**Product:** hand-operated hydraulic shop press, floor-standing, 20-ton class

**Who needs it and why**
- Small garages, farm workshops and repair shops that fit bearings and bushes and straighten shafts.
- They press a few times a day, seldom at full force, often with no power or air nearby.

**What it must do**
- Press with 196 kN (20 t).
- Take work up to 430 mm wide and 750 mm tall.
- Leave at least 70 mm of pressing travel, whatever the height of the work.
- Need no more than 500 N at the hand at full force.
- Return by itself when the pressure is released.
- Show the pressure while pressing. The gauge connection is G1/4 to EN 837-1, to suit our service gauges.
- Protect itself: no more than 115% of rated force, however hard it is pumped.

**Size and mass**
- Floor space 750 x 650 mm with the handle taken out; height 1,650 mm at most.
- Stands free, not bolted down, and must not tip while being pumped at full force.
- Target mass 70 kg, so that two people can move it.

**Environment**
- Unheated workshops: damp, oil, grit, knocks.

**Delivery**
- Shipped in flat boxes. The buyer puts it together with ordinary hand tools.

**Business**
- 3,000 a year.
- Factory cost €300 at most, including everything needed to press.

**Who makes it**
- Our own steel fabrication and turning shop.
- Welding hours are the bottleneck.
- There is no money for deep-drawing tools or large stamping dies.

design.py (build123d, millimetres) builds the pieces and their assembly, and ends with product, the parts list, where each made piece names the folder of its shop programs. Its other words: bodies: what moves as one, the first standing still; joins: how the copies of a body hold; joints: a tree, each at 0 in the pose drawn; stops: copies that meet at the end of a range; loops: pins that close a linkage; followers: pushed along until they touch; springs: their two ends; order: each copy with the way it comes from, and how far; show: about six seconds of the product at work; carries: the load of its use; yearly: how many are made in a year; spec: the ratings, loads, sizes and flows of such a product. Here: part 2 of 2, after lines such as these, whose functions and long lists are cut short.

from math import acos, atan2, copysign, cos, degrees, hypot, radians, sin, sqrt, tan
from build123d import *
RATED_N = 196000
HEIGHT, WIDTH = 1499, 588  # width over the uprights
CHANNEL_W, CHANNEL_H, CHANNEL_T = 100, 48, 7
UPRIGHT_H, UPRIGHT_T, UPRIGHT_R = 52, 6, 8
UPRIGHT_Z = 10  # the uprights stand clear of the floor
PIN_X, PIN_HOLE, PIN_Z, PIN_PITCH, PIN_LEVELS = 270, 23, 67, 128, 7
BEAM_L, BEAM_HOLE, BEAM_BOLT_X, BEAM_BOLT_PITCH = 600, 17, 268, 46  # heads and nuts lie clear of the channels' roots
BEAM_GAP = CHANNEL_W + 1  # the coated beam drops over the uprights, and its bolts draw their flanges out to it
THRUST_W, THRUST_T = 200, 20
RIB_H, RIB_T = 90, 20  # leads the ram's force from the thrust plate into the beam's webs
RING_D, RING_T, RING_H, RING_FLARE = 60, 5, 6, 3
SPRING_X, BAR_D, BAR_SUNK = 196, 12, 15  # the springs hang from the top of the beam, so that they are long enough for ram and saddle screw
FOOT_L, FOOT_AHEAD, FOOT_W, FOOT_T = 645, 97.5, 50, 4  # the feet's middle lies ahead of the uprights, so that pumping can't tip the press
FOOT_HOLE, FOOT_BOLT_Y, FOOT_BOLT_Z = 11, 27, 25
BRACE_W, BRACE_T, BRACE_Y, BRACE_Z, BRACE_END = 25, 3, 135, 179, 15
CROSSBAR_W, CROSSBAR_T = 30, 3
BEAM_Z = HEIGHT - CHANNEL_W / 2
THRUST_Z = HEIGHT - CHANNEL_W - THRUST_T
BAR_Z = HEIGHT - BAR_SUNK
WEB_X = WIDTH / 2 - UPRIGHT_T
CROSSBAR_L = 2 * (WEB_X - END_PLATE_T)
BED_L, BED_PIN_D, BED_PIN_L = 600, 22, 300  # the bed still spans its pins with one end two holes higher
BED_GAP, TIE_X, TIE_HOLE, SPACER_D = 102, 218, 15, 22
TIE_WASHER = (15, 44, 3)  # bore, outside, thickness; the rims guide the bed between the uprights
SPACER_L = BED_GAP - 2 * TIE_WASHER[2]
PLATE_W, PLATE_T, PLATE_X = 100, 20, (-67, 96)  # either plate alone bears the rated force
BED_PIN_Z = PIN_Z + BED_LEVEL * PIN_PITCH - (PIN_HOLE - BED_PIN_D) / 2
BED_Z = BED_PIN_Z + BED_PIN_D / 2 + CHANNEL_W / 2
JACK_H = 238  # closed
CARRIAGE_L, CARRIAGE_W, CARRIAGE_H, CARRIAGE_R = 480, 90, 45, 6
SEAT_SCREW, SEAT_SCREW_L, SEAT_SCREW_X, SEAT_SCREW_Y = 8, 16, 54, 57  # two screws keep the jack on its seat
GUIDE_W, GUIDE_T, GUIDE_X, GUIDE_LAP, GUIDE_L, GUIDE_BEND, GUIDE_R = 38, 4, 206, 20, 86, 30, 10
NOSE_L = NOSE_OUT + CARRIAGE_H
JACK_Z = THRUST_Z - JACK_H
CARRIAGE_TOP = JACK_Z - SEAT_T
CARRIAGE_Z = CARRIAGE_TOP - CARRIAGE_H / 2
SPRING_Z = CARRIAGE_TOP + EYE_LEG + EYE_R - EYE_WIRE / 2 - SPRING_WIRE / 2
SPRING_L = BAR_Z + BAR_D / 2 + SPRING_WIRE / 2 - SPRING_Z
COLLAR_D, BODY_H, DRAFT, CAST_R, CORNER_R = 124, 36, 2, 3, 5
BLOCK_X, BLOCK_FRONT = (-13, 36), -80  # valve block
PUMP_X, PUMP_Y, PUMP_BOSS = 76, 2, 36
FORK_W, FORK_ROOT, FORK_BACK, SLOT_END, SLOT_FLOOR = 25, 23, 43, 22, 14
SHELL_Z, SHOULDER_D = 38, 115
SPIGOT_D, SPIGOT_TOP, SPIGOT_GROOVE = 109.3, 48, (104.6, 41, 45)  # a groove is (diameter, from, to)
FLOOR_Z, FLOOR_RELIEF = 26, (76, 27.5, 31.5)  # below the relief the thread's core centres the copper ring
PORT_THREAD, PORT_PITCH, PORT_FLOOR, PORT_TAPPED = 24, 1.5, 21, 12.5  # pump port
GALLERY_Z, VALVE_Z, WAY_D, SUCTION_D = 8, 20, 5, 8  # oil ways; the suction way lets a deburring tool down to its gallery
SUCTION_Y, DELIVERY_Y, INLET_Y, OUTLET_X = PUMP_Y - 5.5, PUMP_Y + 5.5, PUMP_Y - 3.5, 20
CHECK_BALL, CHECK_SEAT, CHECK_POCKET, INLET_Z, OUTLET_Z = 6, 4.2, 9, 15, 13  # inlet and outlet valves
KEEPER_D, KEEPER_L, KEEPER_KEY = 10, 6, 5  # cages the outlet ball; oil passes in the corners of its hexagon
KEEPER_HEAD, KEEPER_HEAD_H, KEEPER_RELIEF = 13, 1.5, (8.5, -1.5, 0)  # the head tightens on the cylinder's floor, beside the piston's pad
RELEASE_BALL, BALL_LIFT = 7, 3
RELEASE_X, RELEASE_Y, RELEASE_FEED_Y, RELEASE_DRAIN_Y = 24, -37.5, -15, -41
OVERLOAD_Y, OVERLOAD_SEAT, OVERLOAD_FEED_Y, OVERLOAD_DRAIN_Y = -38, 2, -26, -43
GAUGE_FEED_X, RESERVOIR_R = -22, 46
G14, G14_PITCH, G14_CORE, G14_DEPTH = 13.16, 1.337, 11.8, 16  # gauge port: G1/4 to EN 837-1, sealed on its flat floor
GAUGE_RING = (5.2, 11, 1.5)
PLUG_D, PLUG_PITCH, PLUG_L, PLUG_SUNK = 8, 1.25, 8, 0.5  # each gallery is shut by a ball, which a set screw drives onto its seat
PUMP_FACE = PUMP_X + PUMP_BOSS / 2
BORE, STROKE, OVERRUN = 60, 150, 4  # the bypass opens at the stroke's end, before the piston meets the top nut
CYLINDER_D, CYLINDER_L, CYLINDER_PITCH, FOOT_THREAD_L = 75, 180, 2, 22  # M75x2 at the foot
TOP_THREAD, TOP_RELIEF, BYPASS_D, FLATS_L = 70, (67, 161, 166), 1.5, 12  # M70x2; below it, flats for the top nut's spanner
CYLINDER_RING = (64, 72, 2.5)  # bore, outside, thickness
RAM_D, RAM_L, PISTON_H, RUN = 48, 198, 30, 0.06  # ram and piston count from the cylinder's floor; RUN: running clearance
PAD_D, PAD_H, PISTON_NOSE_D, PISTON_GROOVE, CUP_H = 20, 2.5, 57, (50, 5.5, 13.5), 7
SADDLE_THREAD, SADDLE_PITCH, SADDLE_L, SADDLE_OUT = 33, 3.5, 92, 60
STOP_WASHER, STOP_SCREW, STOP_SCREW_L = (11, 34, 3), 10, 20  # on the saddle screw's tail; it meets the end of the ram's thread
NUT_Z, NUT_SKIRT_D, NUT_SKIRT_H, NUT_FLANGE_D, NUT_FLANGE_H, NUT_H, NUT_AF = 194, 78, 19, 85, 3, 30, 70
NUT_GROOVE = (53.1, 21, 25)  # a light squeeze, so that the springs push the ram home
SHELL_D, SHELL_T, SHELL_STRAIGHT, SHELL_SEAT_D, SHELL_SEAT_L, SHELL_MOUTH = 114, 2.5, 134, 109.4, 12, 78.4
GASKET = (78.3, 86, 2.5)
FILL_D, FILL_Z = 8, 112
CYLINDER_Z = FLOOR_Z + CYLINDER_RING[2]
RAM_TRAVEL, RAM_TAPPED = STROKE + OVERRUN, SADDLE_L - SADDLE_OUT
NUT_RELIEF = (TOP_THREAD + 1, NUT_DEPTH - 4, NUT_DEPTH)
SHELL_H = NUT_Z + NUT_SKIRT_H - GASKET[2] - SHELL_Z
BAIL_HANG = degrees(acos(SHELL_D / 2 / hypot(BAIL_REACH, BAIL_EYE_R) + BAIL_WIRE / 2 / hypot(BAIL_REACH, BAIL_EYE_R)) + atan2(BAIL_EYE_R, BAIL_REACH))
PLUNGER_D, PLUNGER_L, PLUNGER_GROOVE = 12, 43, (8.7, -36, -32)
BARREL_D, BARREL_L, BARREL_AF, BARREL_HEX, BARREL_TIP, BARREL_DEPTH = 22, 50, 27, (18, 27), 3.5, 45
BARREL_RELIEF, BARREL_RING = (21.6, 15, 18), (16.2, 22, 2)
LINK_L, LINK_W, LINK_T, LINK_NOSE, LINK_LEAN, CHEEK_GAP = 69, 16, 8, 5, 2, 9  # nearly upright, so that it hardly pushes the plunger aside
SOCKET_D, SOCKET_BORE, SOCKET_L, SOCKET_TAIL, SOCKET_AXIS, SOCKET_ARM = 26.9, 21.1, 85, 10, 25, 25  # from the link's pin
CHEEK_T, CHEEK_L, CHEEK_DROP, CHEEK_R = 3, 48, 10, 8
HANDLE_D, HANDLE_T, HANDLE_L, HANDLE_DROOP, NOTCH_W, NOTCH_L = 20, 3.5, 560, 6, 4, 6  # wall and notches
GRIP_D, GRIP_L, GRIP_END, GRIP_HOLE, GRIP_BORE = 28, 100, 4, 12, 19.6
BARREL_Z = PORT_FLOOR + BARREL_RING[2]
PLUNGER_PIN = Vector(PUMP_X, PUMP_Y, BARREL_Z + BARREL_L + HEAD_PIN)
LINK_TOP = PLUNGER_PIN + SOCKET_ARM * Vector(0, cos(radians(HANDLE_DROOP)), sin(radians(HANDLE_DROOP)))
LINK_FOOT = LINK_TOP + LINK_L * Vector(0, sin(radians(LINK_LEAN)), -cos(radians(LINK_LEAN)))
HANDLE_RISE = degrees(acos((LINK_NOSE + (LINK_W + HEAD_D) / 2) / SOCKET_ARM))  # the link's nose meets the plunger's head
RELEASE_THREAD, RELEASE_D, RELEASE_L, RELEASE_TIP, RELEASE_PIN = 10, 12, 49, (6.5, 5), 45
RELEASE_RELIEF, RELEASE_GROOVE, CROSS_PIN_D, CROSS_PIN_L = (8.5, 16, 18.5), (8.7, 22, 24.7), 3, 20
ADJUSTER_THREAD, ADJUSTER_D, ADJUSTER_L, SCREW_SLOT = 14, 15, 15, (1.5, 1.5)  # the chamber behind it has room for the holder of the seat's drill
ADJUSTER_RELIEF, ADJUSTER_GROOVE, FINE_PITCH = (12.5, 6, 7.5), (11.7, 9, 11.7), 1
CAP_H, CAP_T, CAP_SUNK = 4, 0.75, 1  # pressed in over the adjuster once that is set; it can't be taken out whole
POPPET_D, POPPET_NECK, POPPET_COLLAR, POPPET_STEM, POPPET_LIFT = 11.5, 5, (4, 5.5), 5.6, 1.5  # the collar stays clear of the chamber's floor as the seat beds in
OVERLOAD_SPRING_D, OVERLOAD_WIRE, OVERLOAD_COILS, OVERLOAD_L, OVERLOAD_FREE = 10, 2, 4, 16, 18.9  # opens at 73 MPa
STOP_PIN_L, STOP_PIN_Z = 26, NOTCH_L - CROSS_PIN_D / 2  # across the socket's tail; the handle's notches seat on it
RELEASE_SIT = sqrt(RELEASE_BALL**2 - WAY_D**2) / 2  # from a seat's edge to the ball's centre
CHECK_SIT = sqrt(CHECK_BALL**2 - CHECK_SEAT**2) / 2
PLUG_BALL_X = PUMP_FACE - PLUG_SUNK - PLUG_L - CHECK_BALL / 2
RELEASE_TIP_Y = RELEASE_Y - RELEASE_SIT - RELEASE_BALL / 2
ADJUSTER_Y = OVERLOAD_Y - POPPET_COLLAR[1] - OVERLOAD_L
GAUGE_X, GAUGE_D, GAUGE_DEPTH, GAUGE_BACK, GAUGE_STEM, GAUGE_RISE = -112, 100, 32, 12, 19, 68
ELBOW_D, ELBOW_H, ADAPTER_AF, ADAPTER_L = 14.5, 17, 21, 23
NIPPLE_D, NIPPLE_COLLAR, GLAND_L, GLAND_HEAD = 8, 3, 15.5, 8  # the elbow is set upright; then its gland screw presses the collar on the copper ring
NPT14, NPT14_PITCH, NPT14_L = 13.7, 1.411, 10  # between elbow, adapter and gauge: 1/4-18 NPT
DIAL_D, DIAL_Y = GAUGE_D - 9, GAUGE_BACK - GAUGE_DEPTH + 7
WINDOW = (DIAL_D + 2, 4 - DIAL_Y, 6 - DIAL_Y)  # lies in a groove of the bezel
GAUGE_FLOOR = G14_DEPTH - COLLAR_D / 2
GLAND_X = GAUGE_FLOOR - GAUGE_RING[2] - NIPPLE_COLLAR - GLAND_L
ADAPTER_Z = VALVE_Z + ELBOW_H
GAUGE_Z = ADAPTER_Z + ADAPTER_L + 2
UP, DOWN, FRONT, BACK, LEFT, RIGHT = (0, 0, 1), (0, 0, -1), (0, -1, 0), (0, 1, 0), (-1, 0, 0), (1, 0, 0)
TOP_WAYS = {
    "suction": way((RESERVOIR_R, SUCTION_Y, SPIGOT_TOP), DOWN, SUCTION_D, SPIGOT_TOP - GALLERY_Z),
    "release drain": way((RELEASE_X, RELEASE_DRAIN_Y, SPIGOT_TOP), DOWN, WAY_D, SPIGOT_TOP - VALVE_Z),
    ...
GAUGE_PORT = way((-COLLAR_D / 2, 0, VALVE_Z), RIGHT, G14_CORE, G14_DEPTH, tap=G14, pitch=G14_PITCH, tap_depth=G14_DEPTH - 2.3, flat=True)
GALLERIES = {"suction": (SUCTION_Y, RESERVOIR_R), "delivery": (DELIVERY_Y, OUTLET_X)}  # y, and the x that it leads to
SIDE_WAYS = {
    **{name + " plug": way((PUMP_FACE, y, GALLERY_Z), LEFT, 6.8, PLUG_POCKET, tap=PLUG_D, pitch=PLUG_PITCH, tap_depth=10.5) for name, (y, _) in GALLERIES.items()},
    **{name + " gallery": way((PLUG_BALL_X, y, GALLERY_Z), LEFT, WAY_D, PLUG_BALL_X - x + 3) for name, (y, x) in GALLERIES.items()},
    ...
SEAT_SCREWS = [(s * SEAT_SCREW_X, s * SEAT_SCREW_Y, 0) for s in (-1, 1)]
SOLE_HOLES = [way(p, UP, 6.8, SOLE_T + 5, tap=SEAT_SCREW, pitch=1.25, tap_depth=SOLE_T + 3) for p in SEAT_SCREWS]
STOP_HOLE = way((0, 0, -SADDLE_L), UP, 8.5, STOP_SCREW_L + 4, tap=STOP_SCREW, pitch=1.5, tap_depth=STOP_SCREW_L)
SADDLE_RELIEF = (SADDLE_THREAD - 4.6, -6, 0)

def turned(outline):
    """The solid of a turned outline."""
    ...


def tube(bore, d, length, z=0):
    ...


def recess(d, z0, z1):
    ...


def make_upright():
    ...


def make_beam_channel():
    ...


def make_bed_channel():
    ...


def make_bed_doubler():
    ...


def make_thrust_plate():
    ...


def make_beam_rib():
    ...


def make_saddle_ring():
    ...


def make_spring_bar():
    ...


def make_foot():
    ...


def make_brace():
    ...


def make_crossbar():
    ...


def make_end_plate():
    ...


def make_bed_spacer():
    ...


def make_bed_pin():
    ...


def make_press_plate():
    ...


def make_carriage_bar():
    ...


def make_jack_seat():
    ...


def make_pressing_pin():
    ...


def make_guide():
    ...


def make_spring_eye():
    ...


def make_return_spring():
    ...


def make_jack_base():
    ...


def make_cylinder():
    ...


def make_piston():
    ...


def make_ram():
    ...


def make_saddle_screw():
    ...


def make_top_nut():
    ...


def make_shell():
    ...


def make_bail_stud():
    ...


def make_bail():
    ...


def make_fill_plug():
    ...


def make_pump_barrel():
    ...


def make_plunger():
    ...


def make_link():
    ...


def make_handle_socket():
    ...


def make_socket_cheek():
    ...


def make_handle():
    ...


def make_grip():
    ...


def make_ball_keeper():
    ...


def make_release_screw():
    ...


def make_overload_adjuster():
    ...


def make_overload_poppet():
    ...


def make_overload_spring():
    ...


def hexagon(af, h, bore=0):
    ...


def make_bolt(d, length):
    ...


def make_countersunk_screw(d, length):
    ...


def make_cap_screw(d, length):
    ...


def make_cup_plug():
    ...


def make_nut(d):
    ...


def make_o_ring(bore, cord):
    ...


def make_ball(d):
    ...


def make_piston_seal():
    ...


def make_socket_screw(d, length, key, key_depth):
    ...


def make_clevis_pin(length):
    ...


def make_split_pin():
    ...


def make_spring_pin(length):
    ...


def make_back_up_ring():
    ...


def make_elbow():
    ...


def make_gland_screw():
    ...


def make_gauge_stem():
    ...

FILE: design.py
def make_gauge_case():
    front = GAUGE_DEPTH - GAUGE_BACK
    with BuildPart() as case:  # the gauge's pieces face +z
        add(turned([(GAUGE_D - 6, -GAUGE_BACK), (GAUGE_D - 2, 2 - GAUGE_BACK), (GAUGE_D - 2, front - 8), (GAUGE_D, front - 8), (GAUGE_D, front - 2), (GAUGE_D - 4, front)]))
        recess(DIAL_D, -DIAL_Y, front)
        recess(*WINDOW)
    return case.part

def make_gauge_dial():
    with BuildPart() as dial:
        with BuildSketch():
            Circle(DIAL_D / 2)
            for r, ticks, length in ((43, 7, 6), (31, 41, 3)):  # two scales over 270 degrees, cut through to the white case
                with PolarLocations(r - length / 2, ticks, -45, 270, endpoint=True):
                    Rectangle(length, 1, mode=Mode.SUBTRACT)
                with BuildLine(mode=Mode.PRIVATE) as scale:
                    CenterArc((0, 0), r, -45, 270)
                SlotArc(scale.wire(), 1.2, mode=Mode.SUBTRACT)
        extrude(amount=0.5)
    return dial.part


def make_gauge_pointer():
    with BuildPart() as pointer:
        with BuildSketch():
            Circle(4)
            Polygon((-17, -4.5), (-5, -1.8), (38, -0.5), (38, 0.5), (-5, 1.8), (-17, 4.5), align=None)
        extrude(amount=0.5)
    return pointer.part


def at(x, y, z, z_dir=(0, 0, 1), x_dir=None):
    return Plane((x, y, z), x_dir=x_dir, z_dir=z_dir).location


def jack(x=0, y=0, z=0):
    """A point of the jack in the press."""
    return [x, y, JACK_Z + z]


def middle(a_groove):
    return (a_groove[1] + a_groove[2]) / 2


SIDES = (-1, 1)
CORNERS = [(sx, sy) for sx in SIDES for sy in SIDES]
SOCKET_AT = Pos(jack(*LINK_TOP)) * Rot(HANDLE_DROOP, 0, 0)
HANDLE_AT = SOCKET_AT * at(0, SOCKET_TAIL, SOCKET_AXIS, FRONT, RIGHT)
HANDLE_WAY = (0, -cos(radians(HANDLE_DROOP)), -sin(radians(HANDLE_DROOP)))
RELEASE_AT = at(*jack(RELEASE_X, RELEASE_TIP_Y, VALVE_Z), FRONT, RIGHT)
ADJUSTER_AT = at(*jack(0, ADJUSTER_Y, VALVE_Z), FRONT, RIGHT)
TAIL_AT = at(*jack(z=FLOOR_Z + RAM_L - SADDLE_L), DOWN)
PLUNGER_AT = Pos(jack(PUMP_X, PUMP_Y, BARREL_Z + BARREL_L))
DIAL_AT = at(*jack(GAUGE_X, 0, GAUGE_Z + GAUGE_RISE), FRONT, RIGHT)
PINS = [(at(*jack(PUMP_X + half, p.Y, p.Z), RIGHT, BACK), length) for p, half, length in
        ((LINK_FOOT, FORK_W / 2 - 0.4, 30), (LINK_TOP, CHEEK_GAP / 2 + CHEEK_T, 20), (PLUNGER_PIN, CHEEK_GAP / 2 + CHEEK_T, 20))]
BEAM_BOLTS = [(sx * BEAM_BOLT_X, sy, BEAM_Z + sz * BEAM_BOLT_PITCH / 2) for sy in SIDES for sx, sz in CORNERS]


def brace_at(sx, sy):
    way_down = Vector(0, sy * (BRACE_Y - FOOT_BOLT_Y), FOOT_BOLT_Z - BRACE_Z).normalized()
    start = Vector(sx * (WIDTH + BRACE_T) / 2, sy * FOOT_BOLT_Y, BRACE_Z) - BRACE_END * way_down
    return at(*start, way_down.cross(Vector(sx, 0, 0)), way_down)


if __name__ == "__main__":
    assembly = Compound(children=[
        *[at(s * WIDTH / 2, 0, 0, UP, (0, s, 0)) * make_upright() for s in SIDES],  # Upright
        *[at(0, s * BEAM_GAP / 2, BEAM_Z, (-s, 0, 0), UP) * make_beam_channel() for s in SIDES],  # Beam channel
        Pos(0, 0, THRUST_Z) * make_thrust_plate(),  # Thrust plate-1
        at(-RIB_T / 2, 0, THRUST_Z + THRUST_T + RIB_H / 2, RIGHT, BACK) * make_beam_rib(),  # Beam rib-1
        Pos(0, 0, THRUST_Z - RING_H) * make_saddle_ring(),  # Saddle ring-1
        *[at(s * SPRING_X, 0, BAR_Z, BACK) * make_spring_bar() for s in SIDES],  # Spring bar
        *[at(x, s * (BEAM_GAP / 2 + CHANNEL_T), z, (0, s, 0), RIGHT) * make_bolt(16, 35) for x, s, z in BEAM_BOLTS],  # Beam bolt
        *[at(x, s * (CHANNEL_W / 2 - UPRIGHT_T), z, (0, -s, 0), UP) * make_nut(16) for x, s, z in BEAM_BOLTS],  # Beam nut
        *[at(s * WIDTH / 2, -FOOT_AHEAD, 0, (0, -s, 0), (s, 0, 0)) * make_foot() for s in SIDES],  # Foot
        *[brace_at(sx, sy) * make_brace() for sx, sy in CORNERS],  # Brace
        at(0, -CROSSBAR_W / 2, UPRIGHT_Z, RIGHT, BACK) * make_crossbar(),  # Crossbar-1
        *[at(s * CROSSBAR_L / 2, 0, FOOT_BOLT_Z, (s, 0, 0), BACK) * make_end_plate() for s in SIDES],  # End plate
        *[at(sx * CROSSBAR_L / 2, sy * FOOT_BOLT_Y, FOOT_BOLT_Z, (-sx, 0, 0), UP) * make_bolt(10, 30) for sx, sy in CORNERS],  # Foot bolt
        *[at(sx * WEB_X, sy * FOOT_BOLT_Y, BRACE_Z, (-sx, 0, 0), UP) * make_bolt(10, 25) for sx, sy in CORNERS],  # Brace bolt
        *[at(sx * WIDTH / 2, sy * BRACE_Y, FOOT_BOLT_Z, (-sx, 0, 0), UP) * make_bolt(10, 25) for sx, sy in CORNERS],  # Brace bolt
        *[at(sx * (WIDTH / 2 + FOOT_T), sy * FOOT_BOLT_Y, FOOT_BOLT_Z, (sx, 0, 0), UP) * make_nut(10) for sx, sy in CORNERS],  # Nut
        *[at(sx * (WIDTH / 2 + BRACE_T), sy * FOOT_BOLT_Y, BRACE_Z, (sx, 0, 0), UP) * make_nut(10) for sx, sy in CORNERS],  # Nut
        *[at(sx * (WIDTH / 2 + FOOT_T + BRACE_T), sy * BRACE_Y, FOOT_BOLT_Z, (sx, 0, 0), UP) * make_nut(10) for sx, sy in CORNERS],  # Nut
        *[at(s * PIN_X, 0, BED_PIN_Z, BACK) * make_bed_pin() for s in SIDES],  # Bed pin
        *[at(0, s * BED_GAP / 2, BED_Z, (-s, 0, 0), UP) * make_bed_channel() for s in SIDES],  # Bed channel
        *[at(0, s * BED_GAP / 2, BED_Z, (0, -s, 0), RIGHT) * make_bed_doubler() for s in SIDES],  # Bed doubler
        *[at(s * TIE_X, 0, BED_Z, BACK) * make_bed_spacer() for s in SIDES],  # Bed spacer
        *[at(sx * TIE_X, sy * SPACER_L / 2, BED_Z, (0, sy, 0)) * tube(*TIE_WASHER) for sx, sy in CORNERS],  # Bed washer
        *[at(s * TIE_X, -BED_GAP / 2 - CHANNEL_T, BED_Z, FRONT, RIGHT) * make_bolt(14, 140) for s in SIDES],  # Bed bolt
        *[at(s * TIE_X, BED_GAP / 2 + CHANNEL_T, BED_Z, BACK, RIGHT) * make_nut(14) for s in SIDES],  # Bed nut
        *[Pos(x, 0, BED_Z + CHANNEL_W / 2) * make_press_plate() for x in PLATE_X],  # Press plate
        at(0, 0, CARRIAGE_Z, RIGHT, BACK) * make_carriage_bar(),  # Carriage bar-1
        Pos(0, 0, CARRIAGE_TOP) * make_jack_seat(),  # Jack seat-1
        *[at(x, y, CARRIAGE_TOP, DOWN) * make_countersunk_screw(SEAT_SCREW, SEAT_SCREW_L) for x, y, _ in SEAT_SCREWS],  # Seat screw
        Pos(0, 0, CARRIAGE_TOP - NOSE_L) * make_pressing_pin(),  # Pressing pin-1
        *[at(sx * GUIDE_X, sy * (CARRIAGE_W + GUIDE_T) / 2, CARRIAGE_Z, (0, 0, sx * sy), (sx, 0, 0)) * make_guide() for sx, sy in CORNERS],  # Guide
        *[Pos(s * SPRING_X, 0, CARRIAGE_TOP) * make_spring_eye() for s in SIDES],  # Spring eye
        *[at(s * SPRING_X, 0, SPRING_Z, UP, (-s, 0, 0)) * make_return_spring() for s in SIDES],  # Return spring
        Pos(jack()) * make_jack_base(),  # Jack base-1
        Pos(jack(z=FLOOR_Z)) * tube(*CYLINDER_RING),  # Cylinder ring-1
        Pos(jack(z=CYLINDER_Z)) * make_cylinder(),  # Cylinder-1
        Pos(jack(z=FLOOR_Z)) * make_ram(),  # Ram-1
        Pos(jack(z=FLOOR_Z)) * make_piston(),  # Piston-1
        Pos(jack(z=FLOOR_Z + PISTON_GROOVE[2])) * make_piston_seal(),  # Piston seal-1
        Pos(jack(z=FLOOR_Z + RAM_L)) * make_saddle_screw(),  # Saddle screw-1
        TAIL_AT * tube(*STOP_WASHER),  # Stop washer-1
        TAIL_AT * Pos(0, 0, STOP_WASHER[2]) * make_cap_screw(STOP_SCREW, STOP_SCREW_L),  # Stop screw-1
        Pos(jack(z=middle(SPIGOT_GROOVE))) * make_o_ring(104, 3),  # Shell O-ring-1
        Pos(jack(z=SHELL_Z)) * make_shell(),  # Shell-1
        Pos(jack(z=SHELL_Z + SHELL_H)) * tube(*GASKET),  # Shell gasket-1
        Pos(jack(z=NUT_Z)) * make_top_nut(),  # Top nut-1
        Pos(jack(z=NUT_Z + middle(NUT_GROOVE))) * make_o_ring(47.5, 3),  # Ram O-ring-1
        at(*jack(0, SHELL_D / 2, SHELL_Z + FILL_Z), BACK) * make_fill_plug(),  # Fill plug-1
        *[at(*jack(s * SHELL_D / 2, 0, SHELL_Z + SHELL_STRAIGHT), (s, 0, 0)) * make_bail_stud() for s in SIDES],  # Bail stud
        Pos(jack(z=SHELL_Z + SHELL_STRAIGHT)) * Rot(-BAIL_HANG, 0, 0) * make_bail(),  # Bail-1
        Pos(jack(PUMP_X, INLET_Y, INLET_Z + CHECK_SIT)) * make_ball(CHECK_BALL),  # Inlet ball-1
        Pos(jack(OUTLET_X, DELIVERY_Y, OUTLET_Z + CHECK_SIT)) * make_ball(CHECK_BALL),  # Outlet ball-1
        Pos(jack(OUTLET_X, DELIVERY_Y, FLOOR_Z)) * make_ball_keeper(),  # Ball keeper-1
        *[Pos(jack(PLUG_BALL_X, y, GALLERY_Z)) * make_ball(CHECK_BALL) for y, _ in GALLERIES.values()],  # Gallery ball
        *[at(*jack(PUMP_FACE - PLUG_SUNK, y, GALLERY_Z), RIGHT) * make_socket_screw(PLUG_D, PLUG_L, 4, 3) for y, _ in GALLERIES.values()],  # Gallery plug
        Pos(jack(RELEASE_X, RELEASE_Y - RELEASE_SIT, VALVE_Z)) * make_ball(RELEASE_BALL),  # Release ball-1
        RELEASE_AT * make_release_screw(),  # Release screw-1
        RELEASE_AT * Pos(0, 0, middle(RELEASE_GROOVE)) * make_o_ring(8.5, 2),  # Release O-ring-1
        RELEASE_AT * at(0, 0, RELEASE_PIN, RIGHT) * make_spring_pin(CROSS_PIN_L),  # Cross pin-1
        at(*jack(0, OVERLOAD_Y, VALVE_Z), FRONT) * make_overload_poppet(),  # Overload poppet-1
        at(*jack(0, OVERLOAD_Y - POPPET_COLLAR[1], VALVE_Z), FRONT) * make_overload_spring(),  # Overload spring-1
        ADJUSTER_AT * make_overload_adjuster(),  # Overload adjuster-1
        ADJUSTER_AT * Pos(0, 0, middle(ADJUSTER_GROOVE)) * make_o_ring(11.5, 2),  # Adjuster O-ring-1
        at(*jack(0, BLOCK_FRONT + CAP_SUNK + CAP_H, VALVE_Z), FRONT) * make_cup_plug(),  # Overload cap-1
        Pos(jack(PUMP_X, PUMP_Y, PORT_FLOOR)) * tube(*BARREL_RING),  # Barrel ring-1
        Pos(jack(PUMP_X, PUMP_Y, BARREL_Z)) * make_pump_barrel(),  # Pump barrel-1
        PLUNGER_AT * make_plunger(),  # Plunger-1
        PLUNGER_AT * Pos(0, 0, PLUNGER_GROOVE[1] + 1.4) * make_o_ring(8.5, 2),  # Plunger O-ring-1
        PLUNGER_AT * Pos(0, 0, PLUNGER_GROOVE[2]) * make_back_up_ring(),  # Back-up ring-1
        at(*jack(*LINK_FOOT), RIGHT, LINK_TOP - LINK_FOOT) * make_link(),  # Link-1
        HANDLE_AT * make_handle_socket(),  # Handle socket-1
        HANDLE_AT * at(0, 0, STOP_PIN_Z, RIGHT, DOWN) * make_spring_pin(STOP_PIN_L),  # Handle stop-1
        *[SOCKET_AT * Plane.YZ.offset(x).location * make_socket_cheek() for x in (-CHEEK_GAP / 2 - CHEEK_T, CHEEK_GAP / 2)],  # Socket cheek
        PINS[0][0] * make_clevis_pin(PINS[0][1]),  # Base pin-1
        *[place * make_clevis_pin(length) for place, length in PINS[1:]],  # Socket pin
        *[place * Pos(0, 0, 3.5 - length) * make_split_pin() for place, length in PINS],  # Split pin
        HANDLE_AT * make_handle(),  # Handle-1
        HANDLE_AT * Pos(0, 0, HANDLE_L) * make_grip(),  # Grip-1
        Pos(jack(GAUGE_X, 0, VALVE_Z)) * make_elbow(),  # Elbow-1
        at(*jack(GLAND_X, 0, VALVE_Z), LEFT, BACK) * make_gland_screw(),  # Gland screw-1
        at(*jack(GAUGE_FLOOR, 0, VALVE_Z), LEFT) * tube(*GAUGE_RING),  # Gauge ring-1
        Pos(jack(GAUGE_X, 0, ADAPTER_Z)) * hexagon(ADAPTER_AF, ADAPTER_L, NPT14),  # Gauge adapter-1
        Pos(jack(GAUGE_X, 0, GAUGE_Z)) * make_gauge_stem(),  # Gauge stem-1
        DIAL_AT * make_gauge_case(),  # Gauge case-1

        DIAL_AT * Pos(0, 0, -DIAL_Y) * make_gauge_dial(),  # Gauge dial-1
        DIAL_AT * Pos(0, 0, 0.7 - DIAL_Y) * Rot(0, 0, 225) * make_gauge_pointer(),  # Gauge pointer-1
        DIAL_AT * tube(0, WINDOW[0], WINDOW[2] - WINDOW[1], WINDOW[1]),  # Gauge window-1
    ])

RED, BLACK, PLATED = "#e51b1b paint", "black paint", "zinc steel"
S235, S355, C45, CRMO = "mild steel S235", "structural steel S355", "steel C45", "alloy steel 42CrMo4"
GAUGE = "pressure gauge 100, 0 to 1000 bar, 1/4 NPT below"
ELBOW = "high-pressure swivel elbow, G1/4 gland screw to 1/4 NPT male, steel, yellow zinc, 1030 bar"


def thread(male, d, pitch, start, end):
    """Between two points, or two heights on the z axis."""
    start, end = [p if isinstance(p, (tuple, list, Vector)) else (0, 0, p) for p in (start, end)]
    return {"male": male, "d": d, "pitch": pitch, "from": start, "to": end}


def made(name, material, finish, *threads):
    return {name: {"folder": name.lower().replace(" ", "_"), "material": material, "finish": finish, **({"threads": threads} if threads else {})}}


def bought(name, what, material, finish, *threads, **more):
    return {name: {"bought": what, "material": material, "finish": finish, **({"threads": threads} if threads else {}), **more}}


def copies(name, last, first=1):
    return [f"{name}-{k}" for k in range(first, last + 1)]


def put(names, way=UP, travel=60, **more):
    return {"put": [names] if isinstance(names, str) else names, "from": way, "travel": travel, **more}


def group(name, first, *steps):
    return {"group": name, "steps": [{"put": [first]}, *steps]}


def each_side(name, inward, travel=50):
    """Copies 1, 2 of every four stand on the left, 3, 4 on the right."""
    return [put([f"{name[0]}-{k + (s > 0) * 2}" for k in name[1]], (-s if inward else s, 0, 0), travel) for s in SIDES]


def joint(name, kind, on, moves, point, axis, span=None, **more):
    return {"name": name, "type": kind, "on": on, "moves": moves, "at": point, "axis": axis, **({"range": span} if span else {}), **more}


BED_DOWN = FOOT_W + CHANNEL_W / 2 - BED_Z
SADDLE_TURN = 360 * SADDLE_OUT / SADDLE_PITCH
BED_UP = int(CARRIAGE_TOP - CARRIAGE_H - BED_Z - CHANNEL_W / 2 - PLATE_T)
PUMP_SWING = HANDLE_RISE + HANDLE_DROOP

LINK_OUT = LINK_FOOT.Y - PUMP_Y - SOCKET_ARM * cos(radians(HANDLE_RISE))  # the link's lean with the handle up
PLUNGER_STROKE = LINK_FOOT.Z + sqrt(LINK_L**2 - LINK_OUT**2) + SOCKET_ARM * sin(radians(HANDLE_RISE)) - PLUNGER_PIN.Z
PUMP_ROOM = (PUMP_X, PUMP_Y, BARREL_Z + BARREL_L - (BARREL_DEPTH + PLUNGER_L) / 2)
INLET_LIFT = BARREL_Z - INLET_Z - CHECK_SIT - CHECK_BALL / 2
RELEASE_TURN = 360 * BALL_LIFT / FINE_PITCH
RATED_BAR = round(10 * RATED_N / (3.1416 * BORE**2 / 4))

product = {
    "name": "20-ton hydraulic shop press",
    "yearly": 3000,
    "pieces": {
        **made("Upright", S355, RED), **made("Beam channel", S355, RED), **made("Thrust plate", S355, RED), **made("Saddle ring", S235, RED),
        **made("Beam rib", S355, RED), **made("Spring bar", S235, RED),
        **made("Foot", S235, RED), **made("Brace", S235, RED), **made("Crossbar", S235, RED), **made("End plate", S235, RED),
        **made("Bed pin", CRMO, PLATED), **made("Bed channel", S355, BLACK), **made("Bed doubler", S355, BLACK),
        **made("Bed spacer", S235, PLATED), **made("Press plate", "wear steel 450 HB", BLACK),
        **made("Carriage bar", S355, BLACK), **made("Jack seat", S355, BLACK), **made("Pressing pin", CRMO, BLACK), **made("Guide", S235, BLACK),
        **made("Spring eye", S235, BLACK), **made("Return spring", "spring steel", PLATED),
        **made("Jack base", "ductile iron", RED, thread(False, CYLINDER_D, CYLINDER_PITCH, FLOOR_RELIEF[2], SPIGOT_TOP),
               thread(False, PORT_THREAD, PORT_PITCH, (PUMP_X, PUMP_Y, BODY_H - PORT_TAPPED), (PUMP_X, PUMP_Y, BODY_H)),
               *[thread(False, w["tap"], w["pitch"], *[Vector(w["at"]) + Vector(w["along"]) * k for k in (w.get("gland", 0), w["tap_depth"])])
                 for w in [*TOP_WAYS.values(), GAUGE_PORT, *SIDE_WAYS.values(), *SOLE_HOLES] if "tap" in w]),
        **made("Cylinder", CRMO, "steel", thread(True, CYLINDER_D, CYLINDER_PITCH, 0, FOOT_THREAD_L), thread(True, TOP_THREAD, CYLINDER_PITCH, TOP_RELIEF[2], CYLINDER_L)),
        **made("Ram", CRMO, "steel", thread(False, SADDLE_THREAD, SADDLE_PITCH, RAM_L - RAM_TAPPED, RAM_L)), **made("Piston", C45, "steel"),
        **made("Saddle screw", CRMO, "blackened steel", thread(True, SADDLE_THREAD, SADDLE_PITCH, -SADDLE_L, SADDLE_RELIEF[1]),
               thread(False, STOP_SCREW, STOP_HOLE["pitch"], -SADDLE_L, STOP_SCREW_L - SADDLE_L)),
        **made("Top nut", C45, RED, thread(False, TOP_THREAD, CYLINDER_PITCH, 0, NUT_RELIEF[1])),
        **made("Shell", "steel DC01", RED), **made("Bail stud", "cold-heading steel C10C", RED), **made("Bail", S235, RED), **made("Fill plug", "rubber NBR", "black rubber"),
        **made("Pump barrel", C45, RED, thread(True, PORT_THREAD, PORT_PITCH, BARREL_TIP, BARREL_RELIEF[1])),
        **made("Plunger", CRMO, "steel"), **made("Link", S355, RED), **made("Handle socket", S355, RED), **made("Socket cheek", S355, RED),
        **made("Handle", C45, RED), **made("Grip", "rubber NBR", "black rubber"),
        **made("Release screw", C45, "blackened steel", thread(True, RELEASE_THREAD, FINE_PITCH, RELEASE_TIP[1], RELEASE_RELIEF[1])),
        **made("Overload adjuster", C45, RED, thread(True, ADJUSTER_THREAD, FINE_PITCH, 0, ADJUSTER_RELIEF[1])),
        **made("Overload poppet", CRMO, "steel"), **made("Overload spring", "spring steel", "steel"),
        **made("Ball keeper", C45, "steel", thread(True, KEEPER_D, FINE_PITCH, -KEEPER_L, KEEPER_RELIEF[1])),
        # Bolts are class 8.8, nuts class 8
        "Beam bolt": {"bought": "ISO4017 M16x35"}, "Beam nut": {"bought": "ISO4032 M16"}, "Bed bolt": {"bought": "ISO4017 M14x140"}, "Bed nut": {"bought": "ISO4032 M14"},
        "Foot bolt": {"bought": "ISO4017 M10x30"}, "Brace bolt": {"bought": "ISO4017 M10x25"}, "Nut": {"bought": "ISO4032 M10"}, "Seat screw": {"bought": "ISO10642 M8x16"},
        "Inlet ball": {"bought": "BALL 6"}, "Outlet ball": {"bought": "BALL 6"}, "Release ball": {"bought": "BALL 7"},
        "Gallery ball": {"bought": "BALL 6"}, "Gallery plug": {"bought": "ISO4026 M8x8"}, "Stop screw": {"bought": "ISO4762 M10x20"},
        **bought("Shell O-ring", "ORING 104x3", "rubber NBR", "black rubber"), **bought("Ram O-ring", "ORING 47.5x3", "rubber NBR", "black rubber"),
        **bought("Plunger O-ring", "ORING 8.5x2", "rubber NBR", "black rubber"), **bought("Release O-ring", "ORING 8.5x2", "rubber NBR", "black rubber"),
        **bought("Adjuster O-ring", "ORING 11.5x2", "rubber NBR", "black rubber"),
        **bought("Bed washer", "large or penny washer ISO7093 M14, 44 x 3, zinc steel", "steel", PLATED),
        **bought("Stop washer", "extra large washer ISO 7094 M10, 11 x 34 x 3", "steel", "steel"),
        **bought("Overload cap", "cup plug 15 x 4, form of DIN 443, steel", "steel", RED),
        **bought("Back-up ring", "split back-up ring 8.7 x 12 x 1.3, PTFE", "PTFE", "white plastic", flexible=True),
        **bought("Piston seal", "hydraulic piston seal 50 x 60 x 7, polyurethane u-cup with anti-extrusion ring, 800 bar", "TPU", "blue"),
        **bought("Cylinder ring", "flat sealing ring DIN 7603 64 x 72 x 2.5, copper", "copper", "copper"),
        **bought("Barrel ring", "flat sealing washer 16 x 22 x 2, copper", "copper", "copper"),
        **bought("Shell gasket", "flat sealing ring DIN 7603 78 x 86 x 2.5, nylon", "PA6", "red plastic"),
        **bought("Gauge ring", "gauge sealing washer for G1/4, 5.2 x 11 x 1.5, copper, 1000 bar", "copper", "copper"),
        **bought("Handle stop", "slotted spring pin ISO 8752 3 x 26, heavy duty", "spring steel", "blackened steel", flexible=True),
        **bought("Cross pin", "slotted spring pin ISO 8752 3 x 20, heavy duty", "spring steel", "blackened steel", flexible=True),
        **bought("Base pin", "clevis pin ISO2341 B 8 x 30, 2 mm cross hole, hardened, zinc-plated", "steel", PLATED),
        **bought("Socket pin", "clevis pin ISO2341 B 8 x 20, 2 mm cross hole, hardened, zinc-plated", "steel", PLATED),
        # The split pins go in straight and are then opened
        **bought("Split pin", "opened split pin ISO1234 2 x 16, in 8 mm pin, zinc-plated steel", "mild steel", PLATED, flexible=True),
        **bought("Elbow", ELBOW, "steel", "brass", thread(True, NPT14, NPT14_PITCH, ELBOW_H - 1, ELBOW_H + NPT14_L)),
        **bought("Gland screw", ELBOW, "steel", "brass", thread(True, G14, G14_PITCH, 0, -GLAND_L)),
        **bought("Gauge adapter", "hydraulic coupling 1/4 NPT female, steel, yellow zinc, 1030 bar", "steel", "brass", thread(False, NPT14, NPT14_PITCH, 0, ADAPTER_L)),
        **bought("Gauge stem", GAUGE, "steel", "brass", thread(True, NPT14, NPT14_PITCH, 0, -NPT14_L - 2)),
        **bought("Gauge case", GAUGE, S235, BLACK, grams=380, inside="white paint"),
        **bought("Gauge dial", GAUGE, "aluminium", BLACK), **bought("Gauge pointer", GAUGE, "aluminium", "white paint"), **bought("Gauge window", GAUGE, "PC", "clear"),
    },
    "bodies": {
        "frame": ["Upright-1"],
        "left pin": ["Bed pin-1"], "right pin": ["Bed pin-2"],
        "bed": [c for name in ("Bed channel", "Bed doubler", "Bed spacer", "Bed bolt", "Bed nut", "Press plate") for c in copies(name, 2)] + copies("Bed washer", 4),
        "saddle": ["Saddle screw-1", "Stop washer-1", "Stop screw-1"],
        "ram": ["Ram-1", "Piston-1", "Piston seal-1"],
        "carriage": [*copies("Guide", 4), *copies("Spring eye", 2), *copies("Bail stud", 2), *copies("Gallery ball", 2), *copies("Gallery plug", 2), *copies("Seat screw", 2), *[name + "-1" for name in (
            "Carriage bar", "Jack seat", "Pressing pin", "Jack base", "Cylinder ring", "Cylinder", "Shell O-ring", "Shell", "Shell gasket", "Top nut", "Ram O-ring",
            "Fill plug", "Ball keeper", "Overload spring", "Overload adjuster", "Adjuster O-ring", "Overload cap", "Barrel ring", "Pump barrel", "Base pin", "Split pin", "Elbow",
            "Gland screw", "Gauge ring", "Gauge adapter", "Gauge stem", "Gauge case", "Gauge dial", "Gauge window")]],
        "plunger": ["Plunger-1", "Plunger O-ring-1", "Back-up ring-1"],
        "lever": ["Handle socket-1", "Handle stop-1", *copies("Socket cheek", 2), *copies("Socket pin", 2), *copies("Split pin", 3, 2)],
        "handle": ["Handle-1", "Grip-1"],
        "link": ["Link-1"],
        "release": ["Release screw-1", "Release O-ring-1", "Cross pin-1"],
        "release ball": ["Release ball-1"], "inlet ball": ["Inlet ball-1"], "outlet ball": ["Outlet ball-1"], "poppet": ["Overload poppet-1"],
        "pointer": ["Gauge pointer-1"], "bail": ["Bail-1"],
    },
    "joins": [  # MIG fillet welds; the bail's studs are projection welded
        *[[a, b, "weld"] for a in ("Thrust plate-1", "Beam rib-1", *copies("Spring bar", 2)) for b in copies("Beam channel", 2)],
        ["Saddle ring-1", "Thrust plate-1", "weld"], ["Beam rib-1", "Thrust plate-1", "weld"],
        *[[f"Bed doubler-{k}", f"Bed channel-{k}", "weld"] for k in (1, 2)],
        *[[c, "Crossbar-1", "weld"] for c in copies("End plate", 2)],
        *[[c, "Carriage bar-1", "weld"] for c in ("Jack seat-1", "Pressing pin-1", *copies("Guide", 4), *copies("Spring eye", 2))],
        *[[c, "Handle socket-1", "weld"] for c in copies("Socket cheek", 2)],
        *[[c, "Shell-1", "weld"] for c in copies("Bail stud", 2)],
        *[[a, b, "rests"] for a in copies("Press plate", 2) for b in copies("Bed channel", 2)],
        ["Grip-1", "Handle-1", "press"], ["Fill plug-1", "Shell-1", "press"], ["Piston seal-1", "Piston-1", "press"], ["Piston-1", "Ram-1", "press"],
        ["Cross pin-1", "Release screw-1", "press"], ["Handle stop-1", "Handle socket-1", "press"], ["Overload cap-1", "Jack base-1", "press"],
    ],
    "joints": [
        joint("press", "slide", "frame", "carriage", (0, 0, CARRIAGE_Z), DOWN, [0, RAM_TRAVEL + SADDLE_OUT], holds_by="load"),
        joint("ram", "slide", "carriage", "ram", jack(z=NUT_Z), UP, [0, RAM_TRAVEL], holds_by="load"),
        joint("saddle", "screw", "ram", "saddle", jack(z=JACK_H), UP, [0, SADDLE_TURN], pitch=SADDLE_PITCH),
        joint("plunger", "slide", "carriage", "plunger", jack(*PLUNGER_PIN), UP, [0, PLUNGER_STROKE]),
        joint("pump", "hinge", "plunger", "lever", jack(*PLUNGER_PIN), LEFT, [0, PUMP_SWING], holds_by="hand"),
        joint("link", "hinge", "carriage", "link", jack(*LINK_FOOT), RIGHT),
        joint("handle", "slide", "lever", "handle", HANDLE_AT.position, HANDLE_WAY, [0, SOCKET_L], loose=True),
        joint("release", "screw", "carriage", "release", RELEASE_AT.position, FRONT, [0, 360 * 12], pitch=FINE_PITCH, comes_out=True),
        joint("release valve", "slide", "carriage", "release ball", RELEASE_AT.position, FRONT, [0, BALL_LIFT], after={"release": RELEASE_TURN}, holds_by="load"),
        joint("inlet valve", "slide", "carriage", "inlet ball", jack(PUMP_X, INLET_Y, INLET_Z), UP, [0, INLET_LIFT], holds_by="load"),
        joint("outlet valve", "slide", "carriage", "outlet ball", jack(OUTLET_X, DELIVERY_Y, OUTLET_Z), UP, [0, FLOOR_Z - KEEPER_L - OUTLET_Z - CHECK_SIT - sqrt(CHECK_BALL**2 - KEEPER_KEY**2) / 2], holds_by="load"),
        joint("overload valve", "slide", "carriage", "poppet", jack(0, OVERLOAD_Y, VALVE_Z), FRONT, [0, POPPET_LIFT], holds_by="load"),
        # The oil's pressure turns it through the gauge's own movement
        joint("pointer", "hinge", "carriage", "pointer", DIAL_AT.position, BACK, [0, 270], holds_by="load"),
        joint("bail", "hinge", "carriage", "bail", jack(z=SHELL_Z + SHELL_STRAIGHT), RIGHT, slack=True),
        *[joint(name, "slide", "frame", name, (s * PIN_X, 0, BED_PIN_Z), FRONT, [0, BED_PIN_L], loose=True) for s, name in zip(SIDES, ("left pin", "right pin"))],
        # Lifted by hand, it rests only at the seven pin holes; the range is all that it can slide
        joint("bed", "slide", "frame", "bed", (0, 0, BED_Z), UP, [BED_DOWN, BED_UP], holds_by=["Bed pin-1", "Bed channel-1"], after={"left pin": BED_PIN_L, "right pin": BED_PIN_L}),
    ],
    "loops": [{"between": ["lever", "link"], "at": jack(*LINK_TOP), "axis": RIGHT}],
    "followers": [{"joint": "press", "between": ["Saddle screw-1", "Thrust plate-1"], "toward": -1}],  # the springs keep the saddle against the beam
    "stops": [
        {"joint": "ram", "at": 0, "between": ["Piston-1", "Jack base-1"]}, {"joint": "ram", "at": RAM_TRAVEL, "between": ["Piston-1", "Top nut-1"]},
        {"joint": "saddle", "at": 0, "between": ["Saddle screw-1", "Ram-1"]}, {"joint": "saddle", "at": SADDLE_TURN, "between": ["Stop washer-1", "Ram-1"]},
        {"joint": "pump", "at": 0, "between": ["Plunger-1", "Pump barrel-1"]}, {"joint": "pump", "at": PUMP_SWING, "between": ["Link-1", "Plunger-1"]},
    ],
    "springs": [
        *[{"copy": f"Return spring-{k}", "from": ["frame", [s * SPRING_X, 0, SPRING_Z + SPRING_L]], "to": ["carriage", [s * SPRING_X, 0, SPRING_Z]]} for k, s in enumerate(SIDES, 1)],
        {"copy": "Overload spring-1", "from": ["carriage", ADJUSTER_AT.position], "to": ["poppet", jack(0, ADJUSTER_Y + OVERLOAD_L, VALVE_Z)]},
    ],
    "order": [
        group("crossbar", "Crossbar-1", put("End plate-1", LEFT), put("End plate-2", RIGHT)),
        group("beam", "Thrust plate-1", put("Saddle ring-1", DOWN), put(copies("Beam channel", 2)), put("Beam rib-1", UP, 110), put(copies("Spring bar", 2))),
        *[group(f"bed {k}", f"Bed channel-{k}", put(f"Bed doubler-{k}", (0, -s, 0))) for k, s in enumerate(SIDES, 1)],
        group("carriage", "Carriage bar-1", put("Pressing pin-1", UP, 120), put("Jack seat-1"), put(["Guide-1", "Guide-3"], FRONT), put(["Guide-2", "Guide-4"], BACK), put(copies("Spring eye", 2))),
        group("shell", "Shell-1", put("Bail-1", UP, 100), put("Bail stud-1", LEFT), put("Bail stud-2", RIGHT)),
        group("socket", "Handle socket-1", put(copies("Socket cheek", 2), DOWN), put("Handle stop-1", RIGHT)),
        # The stop screw and the overload adjuster go in with thread-locker
        group("ram", "Ram-1", put("Saddle screw-1", UP, 100), put("Stop washer-1", DOWN, 90), put("Stop screw-1", DOWN, 90), put("Piston-1", DOWN), put("Piston seal-1", DOWN)),
        group("nut", "Top nut-1", put("Ram O-ring-1"), put("Shell gasket-1", DOWN)),
        group("plunger", "Plunger-1", put("Back-up ring-1", DOWN), put("Plunger O-ring-1", DOWN)),
        group("release", "Release screw-1", put("Cross pin-1", RIGHT), put("Release O-ring-1", BACK)),
        group("adjuster", "Overload adjuster-1", put("Adjuster O-ring-1", BACK)),
        group("handle", "Handle-1", put("Grip-1", HANDLE_WAY, GRIP_L + 10)),

        # Each valve's seat is coined with a blow on its ball. The jack is filled, bled and its overload valve set before
        # the fill plug and the cap go in; the oil is no piece
        group("jack", "Jack base-1", put(copies("Gallery ball", 2), RIGHT), put(copies("Gallery plug", 2), RIGHT), put(["Inlet ball-1", "Outlet ball-1"]), put("Ball keeper-1"),
              put(["Release ball-1", "Overload poppet-1"], FRONT), put("Overload spring-1", FRONT), put("@adjuster", FRONT), put("@release", FRONT),
              put(["Cylinder ring-1", "Barrel ring-1", "Shell O-ring-1"]), put(["Cylinder-1", "Pump barrel-1"]), put("@ram", UP, 200), put("@shell", UP, 200), put("@nut"),
              put("@plunger"), put("Link-1"), put("@socket", HANDLE_WAY, 80), put(["Base pin-1", *copies("Socket pin", 2)], RIGHT),
              put(copies("Split pin", 3), UP, 14), put("Gauge ring-1", LEFT), put(["Elbow-1", "Gland screw-1"], LEFT), put("Gauge adapter-1"),
              put(["Gauge stem-1", "Gauge case-1", "Gauge dial-1", "Gauge pointer-1", "Gauge window-1"], UP, 15), put("Fill plug-1", BACK, 15), put("Overload cap-1", FRONT)),
        {"put": ["@crossbar"]}, put("Upright-1", LEFT), put("Upright-2", RIGHT), put("Foot-1", LEFT), put("Foot-2", RIGHT),
        *each_side(("Foot bolt", [1]), True), *each_side(("Foot bolt", [2]), True), *each_side(("Nut", [1, 2]), False),
        *each_side(("Brace", [1, 2]), False), *each_side(("Brace bolt", [1, 2, 5, 6]), True), *each_side(("Nut", [5, 6, 9, 10]), False),
        put(copies("Bed pin", 2), FRONT, BED_PIN_L), put("@bed 1", FRONT), put(copies("Bed bolt", 2), FRONT, 150), put(["Bed washer-1", "Bed washer-3"], BACK, 150),
        put(copies("Bed spacer", 2), BACK, 150), put(["Bed washer-2", "Bed washer-4"], BACK), put("@bed 2", BACK), put(copies("Bed nut", 2), BACK),
        # The carriage lies on a block on the bed until the springs are hooked on
        put("@carriage", UP, 500), put("@jack", UP, 400), put(copies("Seat screw", 2), DOWN, 140), put("@beam", UP, 150),
        put(copies("Beam bolt", 4), FRONT), put(copies("Beam bolt", 8, 5), BACK),
        *[{"put": [f"Beam nut-{k}"], "path": [[0, -25 * sy, 0], [-copysign(45, x), 0, 0]]} for k, (x, sy, _) in enumerate(BEAM_BOLTS, 1)],
        put(copies("Return spring", 2), UP, 360), put("@handle", HANDLE_WAY, SOCKET_L + 10), put(copies("Press plate", 2)),
    ],
    "carries": [{"on": copies("Press plate", 2), "newtons": 1500}],  # a heavy workpiece; the rated force closes within the frame and stands under loads

    "spec": {
        "size": [688, None, HEIGHT], "grams": 96600, "mates": [["Jack base-1", "G1/4"]],
        # These forces balance each other through the work, and none reaches the feet
        "loads": [{"on": "Pressing pin-1", "newtons": RATED_N, "way": UP, "at": [0, 0, CARRIAGE_TOP - NOSE_L]},
                  *[{"on": f"Press plate-{k}", "newtons": RATED_N / 2, "way": DOWN, "at": [x, 0, BED_Z + CHANNEL_W / 2 + PLATE_T]} for k, x in enumerate(PLATE_X, 1)],
                  {"in": "Cylinder-1", "bar": RATED_BAR}, {"in": "Pump barrel-1", "bar": RATED_BAR}, {"joint": "pump", "newtons": 400}],
        "work": [{"drive": "pump", "by": "arm", "out": "plunger", "travel": round(PLUNGER_STROKE, 1), "newtons": round(RATED_N * (PLUNGER_D / BORE) ** 2)},
                 {"drive": "ram", "by": "fluid", "out": "press", "travel": RAM_TRAVEL, "newtons": RATED_N}],
        "flows": [{"of": "oil", "bar": RATED_BAR, "in": jack(*feed), "out": jack(*drain), "open": opened, "shut": {name: 0 for name in opened}} for feed, drain, opened in (
            ((RESERVOIR_R, SUCTION_Y, BODY_H), PUMP_ROOM, {"inlet valve": INLET_LIFT}),
            (PUMP_ROOM, (OUTLET_X, DELIVERY_Y, FLOOR_Z), {"outlet valve": BALL_LIFT}),
            ((RELEASE_X, RELEASE_FEED_Y, FLOOR_Z), (RELEASE_X, RELEASE_DRAIN_Y, BODY_H), {"release": RELEASE_TURN, "release valve": BALL_LIFT}),
            ((0, OVERLOAD_FEED_Y, FLOOR_Z), (0, OVERLOAD_DRAIN_Y, BODY_H), {"overload valve": POPPET_LIFT}))],
    },
    "show": [
        *[{"move": move, "seconds": 0.5} for k in (1, 2, 3, 4) for move in ({"pump": 35}, {"pump": 0, "ram": 30 * k, "pointer": 45 * k})],
        {"move": {"release": RELEASE_TURN}, "seconds": 0.5}, {"move": {"ram": 0, "pointer": 0}, "seconds": 1.2}, {"move": {"release": 0}, "seconds": 0.4},
    ],
}
